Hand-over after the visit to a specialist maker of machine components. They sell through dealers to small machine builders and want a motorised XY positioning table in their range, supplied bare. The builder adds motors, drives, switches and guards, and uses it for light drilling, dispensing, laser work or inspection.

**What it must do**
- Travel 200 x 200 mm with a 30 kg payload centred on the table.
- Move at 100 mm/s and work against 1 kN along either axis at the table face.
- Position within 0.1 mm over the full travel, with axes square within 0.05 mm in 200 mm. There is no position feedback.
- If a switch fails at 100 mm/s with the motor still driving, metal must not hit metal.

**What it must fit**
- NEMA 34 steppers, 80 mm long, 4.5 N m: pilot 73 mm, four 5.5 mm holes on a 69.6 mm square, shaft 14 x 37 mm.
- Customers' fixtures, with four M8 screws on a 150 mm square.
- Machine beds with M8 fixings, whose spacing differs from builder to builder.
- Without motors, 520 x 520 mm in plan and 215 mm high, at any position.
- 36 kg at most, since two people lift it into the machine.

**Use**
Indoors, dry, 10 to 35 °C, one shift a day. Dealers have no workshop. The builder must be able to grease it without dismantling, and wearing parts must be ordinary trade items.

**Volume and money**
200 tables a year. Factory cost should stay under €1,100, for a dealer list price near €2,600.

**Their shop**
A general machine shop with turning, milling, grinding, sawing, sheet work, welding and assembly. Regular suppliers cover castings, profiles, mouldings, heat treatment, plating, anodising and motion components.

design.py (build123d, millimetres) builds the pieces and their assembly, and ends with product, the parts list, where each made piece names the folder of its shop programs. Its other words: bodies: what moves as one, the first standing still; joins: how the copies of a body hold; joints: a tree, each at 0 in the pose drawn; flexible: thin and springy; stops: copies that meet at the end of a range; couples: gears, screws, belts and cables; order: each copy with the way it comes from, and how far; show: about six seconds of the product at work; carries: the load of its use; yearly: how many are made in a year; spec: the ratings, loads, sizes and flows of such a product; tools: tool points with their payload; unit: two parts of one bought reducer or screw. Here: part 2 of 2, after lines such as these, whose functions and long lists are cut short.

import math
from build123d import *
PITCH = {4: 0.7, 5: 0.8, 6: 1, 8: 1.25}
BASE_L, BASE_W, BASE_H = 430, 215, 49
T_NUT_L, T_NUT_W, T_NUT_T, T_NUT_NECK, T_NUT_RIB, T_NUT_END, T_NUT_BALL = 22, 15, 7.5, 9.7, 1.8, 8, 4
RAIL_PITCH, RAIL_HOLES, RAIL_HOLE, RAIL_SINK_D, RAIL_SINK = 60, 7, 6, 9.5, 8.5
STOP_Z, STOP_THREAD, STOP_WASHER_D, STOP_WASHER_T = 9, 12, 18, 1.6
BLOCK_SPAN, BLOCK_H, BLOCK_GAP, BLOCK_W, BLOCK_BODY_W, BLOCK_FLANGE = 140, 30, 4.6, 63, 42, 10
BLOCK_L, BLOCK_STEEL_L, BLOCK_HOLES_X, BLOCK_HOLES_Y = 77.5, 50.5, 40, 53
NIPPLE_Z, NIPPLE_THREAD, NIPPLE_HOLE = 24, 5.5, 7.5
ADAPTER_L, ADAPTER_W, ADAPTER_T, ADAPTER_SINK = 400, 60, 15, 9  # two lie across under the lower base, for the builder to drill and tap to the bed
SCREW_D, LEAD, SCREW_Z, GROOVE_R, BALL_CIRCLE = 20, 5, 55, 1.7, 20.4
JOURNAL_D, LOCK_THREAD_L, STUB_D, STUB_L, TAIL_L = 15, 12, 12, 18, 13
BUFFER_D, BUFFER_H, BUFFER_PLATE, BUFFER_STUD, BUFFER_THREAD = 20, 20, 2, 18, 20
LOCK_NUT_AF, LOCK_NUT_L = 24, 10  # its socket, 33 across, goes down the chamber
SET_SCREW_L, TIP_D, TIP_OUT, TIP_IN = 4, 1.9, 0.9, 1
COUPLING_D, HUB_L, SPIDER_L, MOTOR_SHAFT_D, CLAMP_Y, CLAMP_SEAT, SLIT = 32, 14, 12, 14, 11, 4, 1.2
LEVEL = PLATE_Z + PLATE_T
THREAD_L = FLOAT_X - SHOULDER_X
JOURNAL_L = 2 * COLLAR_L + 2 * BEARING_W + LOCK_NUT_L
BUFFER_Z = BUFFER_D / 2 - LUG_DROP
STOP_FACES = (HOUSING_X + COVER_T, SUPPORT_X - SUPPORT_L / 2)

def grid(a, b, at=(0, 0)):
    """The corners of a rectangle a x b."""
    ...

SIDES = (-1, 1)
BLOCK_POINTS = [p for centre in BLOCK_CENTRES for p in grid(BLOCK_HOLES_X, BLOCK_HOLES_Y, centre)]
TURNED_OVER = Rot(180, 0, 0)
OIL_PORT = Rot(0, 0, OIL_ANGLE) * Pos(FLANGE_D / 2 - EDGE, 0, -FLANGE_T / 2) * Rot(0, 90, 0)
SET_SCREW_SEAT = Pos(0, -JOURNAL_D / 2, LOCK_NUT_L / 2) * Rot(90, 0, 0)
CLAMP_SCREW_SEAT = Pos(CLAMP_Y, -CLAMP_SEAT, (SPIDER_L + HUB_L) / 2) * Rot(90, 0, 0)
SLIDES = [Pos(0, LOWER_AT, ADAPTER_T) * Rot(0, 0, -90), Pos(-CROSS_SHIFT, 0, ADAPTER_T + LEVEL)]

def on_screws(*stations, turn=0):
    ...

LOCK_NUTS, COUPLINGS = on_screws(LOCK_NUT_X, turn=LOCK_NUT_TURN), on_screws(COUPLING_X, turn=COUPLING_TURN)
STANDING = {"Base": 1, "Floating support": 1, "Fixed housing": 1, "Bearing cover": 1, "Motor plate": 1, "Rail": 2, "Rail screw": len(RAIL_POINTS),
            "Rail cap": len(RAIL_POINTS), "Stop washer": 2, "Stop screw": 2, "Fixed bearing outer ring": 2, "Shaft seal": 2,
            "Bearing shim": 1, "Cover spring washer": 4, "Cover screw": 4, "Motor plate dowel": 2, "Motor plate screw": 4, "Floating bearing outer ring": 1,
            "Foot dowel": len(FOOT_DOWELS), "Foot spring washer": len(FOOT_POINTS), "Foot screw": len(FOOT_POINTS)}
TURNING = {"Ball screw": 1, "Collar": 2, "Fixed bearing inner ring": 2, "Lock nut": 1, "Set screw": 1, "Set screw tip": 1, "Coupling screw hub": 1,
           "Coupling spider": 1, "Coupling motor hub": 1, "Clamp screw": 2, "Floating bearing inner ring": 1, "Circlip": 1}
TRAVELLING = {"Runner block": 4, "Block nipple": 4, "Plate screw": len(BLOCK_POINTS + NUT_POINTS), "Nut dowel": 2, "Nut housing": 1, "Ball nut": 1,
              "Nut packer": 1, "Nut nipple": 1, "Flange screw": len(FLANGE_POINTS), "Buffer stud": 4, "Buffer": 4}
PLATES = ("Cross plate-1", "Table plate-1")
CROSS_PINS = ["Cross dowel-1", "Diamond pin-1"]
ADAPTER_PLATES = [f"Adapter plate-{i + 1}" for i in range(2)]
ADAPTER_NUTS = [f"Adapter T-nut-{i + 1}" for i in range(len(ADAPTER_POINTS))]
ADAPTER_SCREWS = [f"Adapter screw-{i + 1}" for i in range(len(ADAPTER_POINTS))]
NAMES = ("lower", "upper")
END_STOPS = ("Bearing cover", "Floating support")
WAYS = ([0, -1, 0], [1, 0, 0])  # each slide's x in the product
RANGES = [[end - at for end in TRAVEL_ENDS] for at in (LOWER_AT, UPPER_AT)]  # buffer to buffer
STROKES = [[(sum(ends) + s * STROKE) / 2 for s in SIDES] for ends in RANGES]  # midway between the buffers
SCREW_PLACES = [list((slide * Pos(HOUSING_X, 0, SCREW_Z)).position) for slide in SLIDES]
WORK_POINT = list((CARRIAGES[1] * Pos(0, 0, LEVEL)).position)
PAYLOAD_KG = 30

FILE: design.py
MOTOR_TORQUE = 4.5  # N m at each coupling: the holding torque of a NEMA 34 stepper 80 long; a stronger motor has its current set down to this
THRUST = round(0.9 * MOTOR_TORQUE * 2000 * math.pi / LEAD, -1)
OVERRUN = 8500  # N on a pair of buffers, from 100 mm/s at that torque; they give up to about a quarter of their height


def of(k, *pieces):
    """The copies of these pieces in slide k."""
    count = STANDING | TURNING | TRAVELLING
    return [f"{piece}-{k * count[piece] + i + 1}" for piece in pieces for i in range(count[piece])]


def thread(male, d, start, end, pitch=None):
    return {"male": male, "d": d, "pitch": pitch or PITCH[d], "from": list(start), "to": list(end)}


def put(copies, way, travel):
    return {"put": copies, "from": way, "travel": travel}


def way_out(place):
    return [round(v, 4) for v in Plane(place).z_dir]


def slide_joins(k):
    (screw,), (housing,), (cover,), seals = of(k, "Ball screw"), of(k, "Fixed housing"), of(k, "Bearing cover"), of(k, "Shaft seal")
    return [*[[cap, of(k, "Rail")[i // RAIL_HOLES], "press"] for i, cap in enumerate(of(k, "Rail cap"))],
            *[[pin, PLATES[k], "press"] for pin in of(k, "Nut dowel")],
            *[[pin, *of(k, "Base"), "press"] for pin in of(k, "Foot dowel")],
            *[[pin, housing, "press"] for pin in of(k, "Motor plate dowel")],
            [seals[0], housing, "press"], [seals[1], cover, "press"],
            [*of(k, "Floating bearing inner ring"), screw, "press"],
            [*of(k, "Coupling screw hub"), screw, "clamp"]]


def slide_steps(k):
    name, out, above = NAMES[k], WAYS[k], [0, 0, 1]
    motor = [-v for v in out]
    seals, collars, clamps = of(k, "Shaft seal"), of(k, "Collar"), of(k, "Clamp screw")
    studs, buffers, plate_screws = of(k, "Buffer stud"), of(k, "Buffer"), of(k, "Plate screw")
    second_screws, master_screws = ([screw for screw, (_, y) in zip(plate_screws, BLOCK_POINTS) if s * y > 0] for s in SIDES)
    bench = [
        {"group": f"{name} cover", "steps": [{"put": of(k, "Bearing cover")}, put(seals[1:], motor, 20)]},
        {"group": f"{name} fixed bearing", "steps": [
            {"put": of(k, "Fixed housing")}, put(seals[:1], out, 40),
            *[put(list(rings), out, 40) for rings in zip(of(k, "Fixed bearing inner ring"), of(k, "Fixed bearing outer ring"))],
            put(of(k, "Bearing shim"), out, 20), put([f"@{name} cover"], out, 20),
            put(of(k, "Cover spring washer"), out, 20), put(of(k, "Cover screw"), out, 30),
            put(collars[:1], out, 30), put(collars[1:], motor, 80), put(of(k, "Motor plate dowel"), motor, 20)]},
        {"group": f"{name} coupling", "steps": [
            {"put": of(k, "Coupling screw hub", "Coupling spider", "Coupling motor hub")},
            put(clamps[1:], way_out(COUPLINGS[k] * TURNED_OVER * CLAMP_SCREW_SEAT), 30)]},
        {"group": f"{name} nut housing", "steps": [
            {"put": of(k, "Nut housing")},
            *[put([stud, rubber], way, 30) for stud, rubber, way in zip(studs, buffers, (motor, motor, out, out))]]},
        {"group": f"{name} spindle", "steps": [
            {"put": of(k, "Ball screw", "Ball nut")}, put(of(k, "Nut nipple"), way_out(on_screws(0)[k] * OIL_PORT), 20),
            put([f"@{name} nut housing"], out, 260), put(of(k, "Flange screw"), motor, 220),
            put([f"@{name} fixed bearing"], motor, 90), put(of(k, "Lock nut"), motor, 80),
            put(of(k, "Set screw", "Set screw tip"), way_out(LOCK_NUTS[k] * SET_SCREW_SEAT), 40),
            put([f"@{name} coupling"], motor, 70), put(clamps[:1], way_out(COUPLINGS[k] * CLAMP_SCREW_SEAT), 50),
            put(of(k, "Motor plate"), motor, 30), put(of(k, "Motor plate screw"), motor, 40),
            put(of(k, "Floating bearing inner ring", "Floating bearing outer ring"), out, 30), put(of(k, "Circlip"), out, 20),
            put(of(k, "Floating support"), out, 40)]}]
    on_base = [
        {"put": of(k, "Base")}, put(of(k, "Foot dowel"), above, 40),
        put(of(k, "Rail"), above, 30), put(of(k, "Rail screw"), above, 40), put(of(k, "Rail cap"), above, 20),
        put([of(k, "Runner block")[i] for i in (0, 3)], motor, 260), put([of(k, "Block nipple")[i] for i in (0, 3)], motor, 160),
        # Both housings go onto their dowels, and the foot screws are tightened for good while nothing stands over them.
        put([f"@{name} spindle"], above, 100), put(of(k, "Foot spring washer"), above, 70), put(of(k, "Foot screw"), above, 100),
        put(of(k, "Runner block")[1:3], out, 260), put(of(k, "Block nipple")[1:3], out, 160),
        put(of(k, "Stop washer"), out, 20), put(of(k, "Stop screw"), out, 20),
        # The packer is ground to the step from the blocks to the nut housing, read with a dial gauge at the motor end.
        put(of(k, "Nut packer"), above, 20),
        # The plate's rib is pressed against the master rail's blocks while their screws are tightened; the other two blocks follow.
        put([PLATES[k]], above, 40), put(master_screws, above, 40), put(second_screws, above, 40),
        # With the plate run to the motor end, the nut housing finds the screw, and its four screws are tightened from above.
        put(of(k, "Nut dowel"), above, 40), put(plate_screws[len(BLOCK_POINTS):], above, 40)]
    return bench, on_base


def made(folder, material="aluminium 6061-T6", finish="natural anodised aluminium"):
    return {"folder": folder, "material": material, "finish": finish}


def bought(name, material, finish, grams, *threads):
    return {"bought": name, "material": material, "finish": finish, "grams": grams, **({"threads": list(threads)} if threads else {})}


def cap_screw(size):
    return {"bought": f"ISO4762 {size}", "finish": "blackened steel"}


GUIDE = f"profile rail and carriage 20, flanged, {BASE_L} long, two carriages, one end tapped M6, 17.8 kN"
BALL_SCREW = f"ball screw and nut {SCREW_D} x {LEAD}, thread {THREAD_L:g} long, 15.2 kN"
ANGULAR = "angular contact ball bearing 7002 AC, 15 x 32 x 9, matched face to face, 6 kN"
COUPLING = "backlash-free jaw coupling 32 x 40, clamp hubs, bores 12 and 14, 12.5 N m"
BUFFER = "polyurethane bump stop 20 x 20, 95 Shore A, one stud M6 x 18"
SET_SCREW = "set screw with brass tip M4 x 4, socket 2"
NIPPLE_STUD = thread(True, 6, (0, 0, -NIPPLE_THREAD), (0, 0, 0))
DOWEL = bought("hardened dowel pin 6 m6 x 24, steel, ISO 8734", "hardened steel, 60 HRC", "ground steel", 5.33)
T_NUT = bought("T-slot nut for profile, slot 10, M8, drop-in with ball, steel", "mild steel", "zinc steel", 17.7,
               thread(False, 8, (0, 0, T_NUT_RIB), (0, 0, -T_NUT_T)))
CLAMP_THREAD = thread(False, 4, (CLAMP_Y, SLIT / 2, (SPIDER_L + HUB_L) / 2), (CLAMP_Y, CLAMP_Y, (SPIDER_L + HUB_L) / 2))
(LOWER_BENCH, LOWER_STEPS), (UPPER_BENCH, UPPER_STEPS) = slide_steps(0), slide_steps(1)

product = {
    "name": "XY linear stage table, ball screw, 200 x 200 travel",
    "yearly": 200,
    "pieces": {
        "Base": made("base", "aluminium 6063-T6"),
        "Cross plate": made("cross_plate"),
        "Adapter plate": made("adapter_plate"),
        "Table plate": made("table_plate"),
        "Floating support": made("floating_support"),
        "Fixed housing": made("fixed_housing"),
        "Bearing cover": made("bearing_cover"),
        "Motor plate": made("motor_plate"),
        "Nut housing": made("nut_housing"),
        "Nut packer": made("nut_packer", "mild steel S235", "ground steel"),
        "Collar": made("collar", "steel C45", "ground steel"),
        "Rail": bought(GUIDE, "bearing steel", "bright steel", 950, thread(False, 6, (BASE_L / 2, 0, STOP_Z), (BASE_L / 2 - STOP_THREAD, 0, STOP_Z))),
        "Runner block": bought(GUIDE, "bearing steel", "blackened steel", 400,
                               thread(False, 6, (BLOCK_L / 2, 0, NIPPLE_Z), (BLOCK_L / 2 - NIPPLE_HOLE, 0, NIPPLE_Z)),
                               *[thread(False, 6, (x, y, BLOCK_H), (x, y, BLOCK_H - BLOCK_FLANGE)) for x, y in grid(BLOCK_HOLES_X, BLOCK_HOLES_Y)]),
        "Rail cap": bought("rail hole cap C5, 9.5 x 2.5", "acetal (POM)", "white plastic", 0.2),
        "Block nipple": bought("brass cone-head grease fitting M6, straight", "brass", "brass", 3.1, NIPPLE_STUD),
        "Nut nipple": bought("grease nipple M6, DIN 71412 C, 90 degrees", "zinc steel", "zinc steel", 8.3, NIPPLE_STUD),
        "Ball screw": bought(BALL_SCREW, "bearing steel", "bright steel", 770,
                             thread(True, JOURNAL_D, (0, 0, -JOURNAL_L), (0, 0, LOCK_THREAD_L - JOURNAL_L), 1)),
        "Ball nut": bought(BALL_SCREW, "bearing steel", "grey steel", 338,
                           thread(False, 6, OIL_PORT.position, (OIL_PORT * Pos(0, 0, -NIPPLE_HOLE)).position)),
        "Fixed bearing inner ring": bought(ANGULAR, "bearing steel", "ground steel", 15),
        "Fixed bearing outer ring": bought(ANGULAR, "bearing steel", "ground steel", 16),
        "Bearing shim": bought("precision shim ring for a bearing's outer ring, 27 x 32 x 0.5", "stainless steel 304", "bright steel", 0.9),
        "Floating bearing inner ring": {"bought": "BEARING 6002"},
        "Floating bearing outer ring": {"bought": "BEARING 6002", "finish": "blackened steel"},
        "Shaft seal": bought("rotary shaft seal 20 x 28 x 5, type A, nbr", "rubber", "black rubber", 4),
        "Circlip": bought("shaft circlip DIN 471 15 x 1, groove 14.3 x 1.1", "spring steel", "blackened spring steel", 0.718) | {"flexible": True},
        "Lock nut": bought("hexagon bearing lock nut M15x1, 24 across flats, 10 high", "steel C45", "blackened steel", 25,
                           thread(False, JOURNAL_D, (0, 0, 0), (0, 0, LOCK_NUT_L), 1),
                           thread(False, 4, (0, -LOCK_NUT_AF / 2, LOCK_NUT_L / 2), (0, -JOURNAL_D / 2, LOCK_NUT_L / 2))),
        "Set screw": bought(SET_SCREW, "steel, 45H", "blackened steel", 0.18, thread(True, 4, (0, 0, TIP_OUT), (0, 0, SET_SCREW_L))),
        "Set screw tip": bought(SET_SCREW, "brass", "brass", 0.046),
        "Coupling screw hub": bought(COUPLING, "aluminium", "aluminium", 28, CLAMP_THREAD),
        "Coupling motor hub": bought(COUPLING, "aluminium", "aluminium", 26, CLAMP_THREAD),
        "Coupling spider": bought(COUPLING, "TPU", "red plastic", 5),
        "Buffer stud": bought(BUFFER, "zinc steel", "zinc steel", 8.6, thread(True, 6, (0, 0, 0), (0, 0, -BUFFER_STUD))),
        "Buffer": bought(BUFFER, "TPU", "black plastic", 6.8),
        "T-nut": T_NUT,
        "Adapter T-nut": T_NUT,
        "Foot dowel": bought("hardened dowel pin 6 m6 x 16, steel, ISO 8734", "hardened steel, 60 HRC", "ground steel", 3.55),
        "Nut dowel": DOWEL,
        "Cross dowel": DOWEL,
        "Diamond pin": bought("diamond locating pin DIN 6321 C, 6 g6 x 7, shank 4 n6 x 6", "hardened steel, 60 HRC", "ground steel", 1.6),
        "Motor plate dowel": bought("hardened dowel pin 4 m6 x 16, steel, ISO 8734", "hardened steel, 60 HRC", "ground steel", 1.58),
        "Stop washer": bought("large or penny washer ISO7093 M6, 18 x 1.6, zinc steel", "mild steel", "zinc steel", 2.79),
        "Stop screw": {"bought": "ISO7045 M6x10", "material": "mild steel", "finish": "brass"},
        "Cover spring washer": bought("spring lock washer M5, DIN 7980, square section, 5.1 x 8.8 x 1.6", "spring steel", "blackened steel", 0.42),
        "Foot spring washer": bought("spring lock washer M8, DIN 7980, square section, 8.1 x 12.7 x 2", "spring steel", "blackened steel", 0.988),
        "Rail screw": cap_screw("M5x20"),
        "Plate screw": cap_screw("M6x20"),
        "Flange screw": bought("low head socket cap screw DIN 7984 M6x20, 8.8", "steel", "blackened steel", 5.6, thread(True, 6, (0, 0, 0), (0, 0, -20))),
        "Cover screw": cap_screw("M5x16"),
        "Clamp screw": cap_screw("M4x12"),
        "Motor plate screw": cap_screw("M5x20"),
        "Foot screw": cap_screw("M8x30"),
        "Cross screw": cap_screw("M8x20"),
        "Adapter screw": cap_screw("M8x20"),
    },
    "bodies": {
        "frame": [*of(0, *STANDING), *ADAPTER_PLATES, *ADAPTER_NUTS, *ADAPTER_SCREWS],
        "lower screw": of(0, *TURNING),
        "saddle": [PLATES[0], *of(0, *TRAVELLING), *of(1, *STANDING), *CROSS_PINS,
                   *[f"{piece}-{i + 1}" for piece in ("T-nut", "Cross screw") for i in range(4)]],
        "upper screw": of(1, *TURNING),
        "table": [PLATES[1], *of(1, *TRAVELLING)],
    },
    "joins": [*slide_joins(0), *slide_joins(1), *[[pin, PLATES[0], "press"] for pin in CROSS_PINS]],
    "joints": [
        {"name": "lower slide", "type": "slide", "on": "frame", "moves": "saddle", "at": [0, 0, ADAPTER_T + SCREW_Z], "axis": WAYS[0], "range": RANGES[0]},
        {"name": "lower screw", "type": "hinge", "on": "frame", "moves": "lower screw", "at": SCREW_PLACES[0], "axis": WAYS[0]},
        {"name": "upper slide", "type": "slide", "on": "saddle", "moves": "table", "at": [WORK_POINT[0], 0, ADAPTER_T + LEVEL + SCREW_Z], "axis": WAYS[1], "range": RANGES[1]},
        {"name": "upper screw", "type": "hinge", "on": "saddle", "moves": "upper screw", "at": SCREW_PLACES[1], "axis": WAYS[1]},
    ],
    "couples": [{"follows": f"{name} screw", "drive": f"{name} slide", "ratio": -360 / LEAD, "between": of(k, "Ball screw", "Ball nut"), "unit": True}
                for k, name in enumerate(NAMES)],
    "stops": [{"joint": f"{name} slide", "at": RANGES[k][end], "between": [of(k, "Buffer")[2 * end], *of(k, piece)]}
              for k, name in enumerate(NAMES) for end, piece in enumerate(END_STOPS)],
    # The table is sold as bare mechanics: motors, drivers, switches, cables and guards belong to the buyer's machine.
    # It stands free as sold; at work it is bolted down by its adapter plates, or without them by the lower base's T-slots
    "tools": [{"on": PLATES[1], "at": WORK_POINT, "payload_kg": PAYLOAD_KG}],
    "carries": [{"on": [PLATES[1]], "newtons": 10 * PAYLOAD_KG}],
    # Cover screws take 5 N m, foot, cross and adapter screws 15 N m; screws without a spring washer go in with thread locker.
    # The lower slide is built on two risers 250 high and no wider than its base, so that a straight driver goes up into the cross screws.
    # The coupling comes with both its screws in
    "order": [
        # The adapter plates go on first, while the lower base lies upside down.
        *LOWER_BENCH, LOWER_STEPS[0], put(ADAPTER_NUTS[:4], [0, 1, 0], 110), put(ADAPTER_NUTS[4:], [0, -1, 0], 110),
        put(ADAPTER_PLATES, [0, 0, -1], 40), put(ADAPTER_SCREWS, [0, 0, -1], 40),
        *LOWER_STEPS[1:], put(CROSS_PINS, [0, 0, 1], 40),
        *UPPER_BENCH,
        {"group": "upper slide", "steps": [*UPPER_STEPS, put(["T-nut-1", "T-nut-2"], [-1, 0, 0], 160), put(["T-nut-3", "T-nut-4"], [1, 0, 0], 160)]},
        # The T-nuts are set by a depth gauge. Rib, dowel and diamond pin square the axes; the pins' play, 0.03 in 200, is used to trim them
        # against a square, with a dial gauge, before the cross screws are tightened.
        put(["@upper slide"], [0, 0, 1], 40),
        put([f"Cross screw-{i + 1}" for i in range(4)], [0, 0, -1], 40),
    ],
    "show": [
        {"move": {"lower slide": STROKES[0][1], "upper slide": STROKES[1][1]}, "seconds": 1},
        {"move": {"upper slide": STROKES[1][0]}, "seconds": 1.3},
        {"move": {"lower slide": STROKES[0][0]}, "seconds": 1.3},
        {"move": {"upper slide": STROKES[1][1]}, "seconds": 1.3},
        {"move": {"lower slide": STROKES[0][1]}, "seconds": 1.3},
        {"move": {"lower slide": 0, "upper slide": 0}, "seconds": 1},
    ],
    "spec": {
        "grams": 34000,
        "loads": [{"on": PLATES[1], "newtons": THRUST, "way": way, "at": WORK_POINT} for way in WAYS]
        + [{"joint": f"{name} screw", "newton_metres": MOTOR_TORQUE} for name in NAMES]
        + [{"on": of(k, piece)[0], "newtons": OVERRUN, "way": [s * v for v in WAYS[k]], "at": list((slide * Pos(x, 0, SCREW_Z + BUFFER_Z)).position)}
           for k, slide in enumerate(SLIDES) for piece, x, s in zip(END_STOPS, STOP_FACES, SIDES)],
        "mates": [["Motor plate-1", "NEMA 34"], ["Motor plate-2", "NEMA 34"]],
    },
}
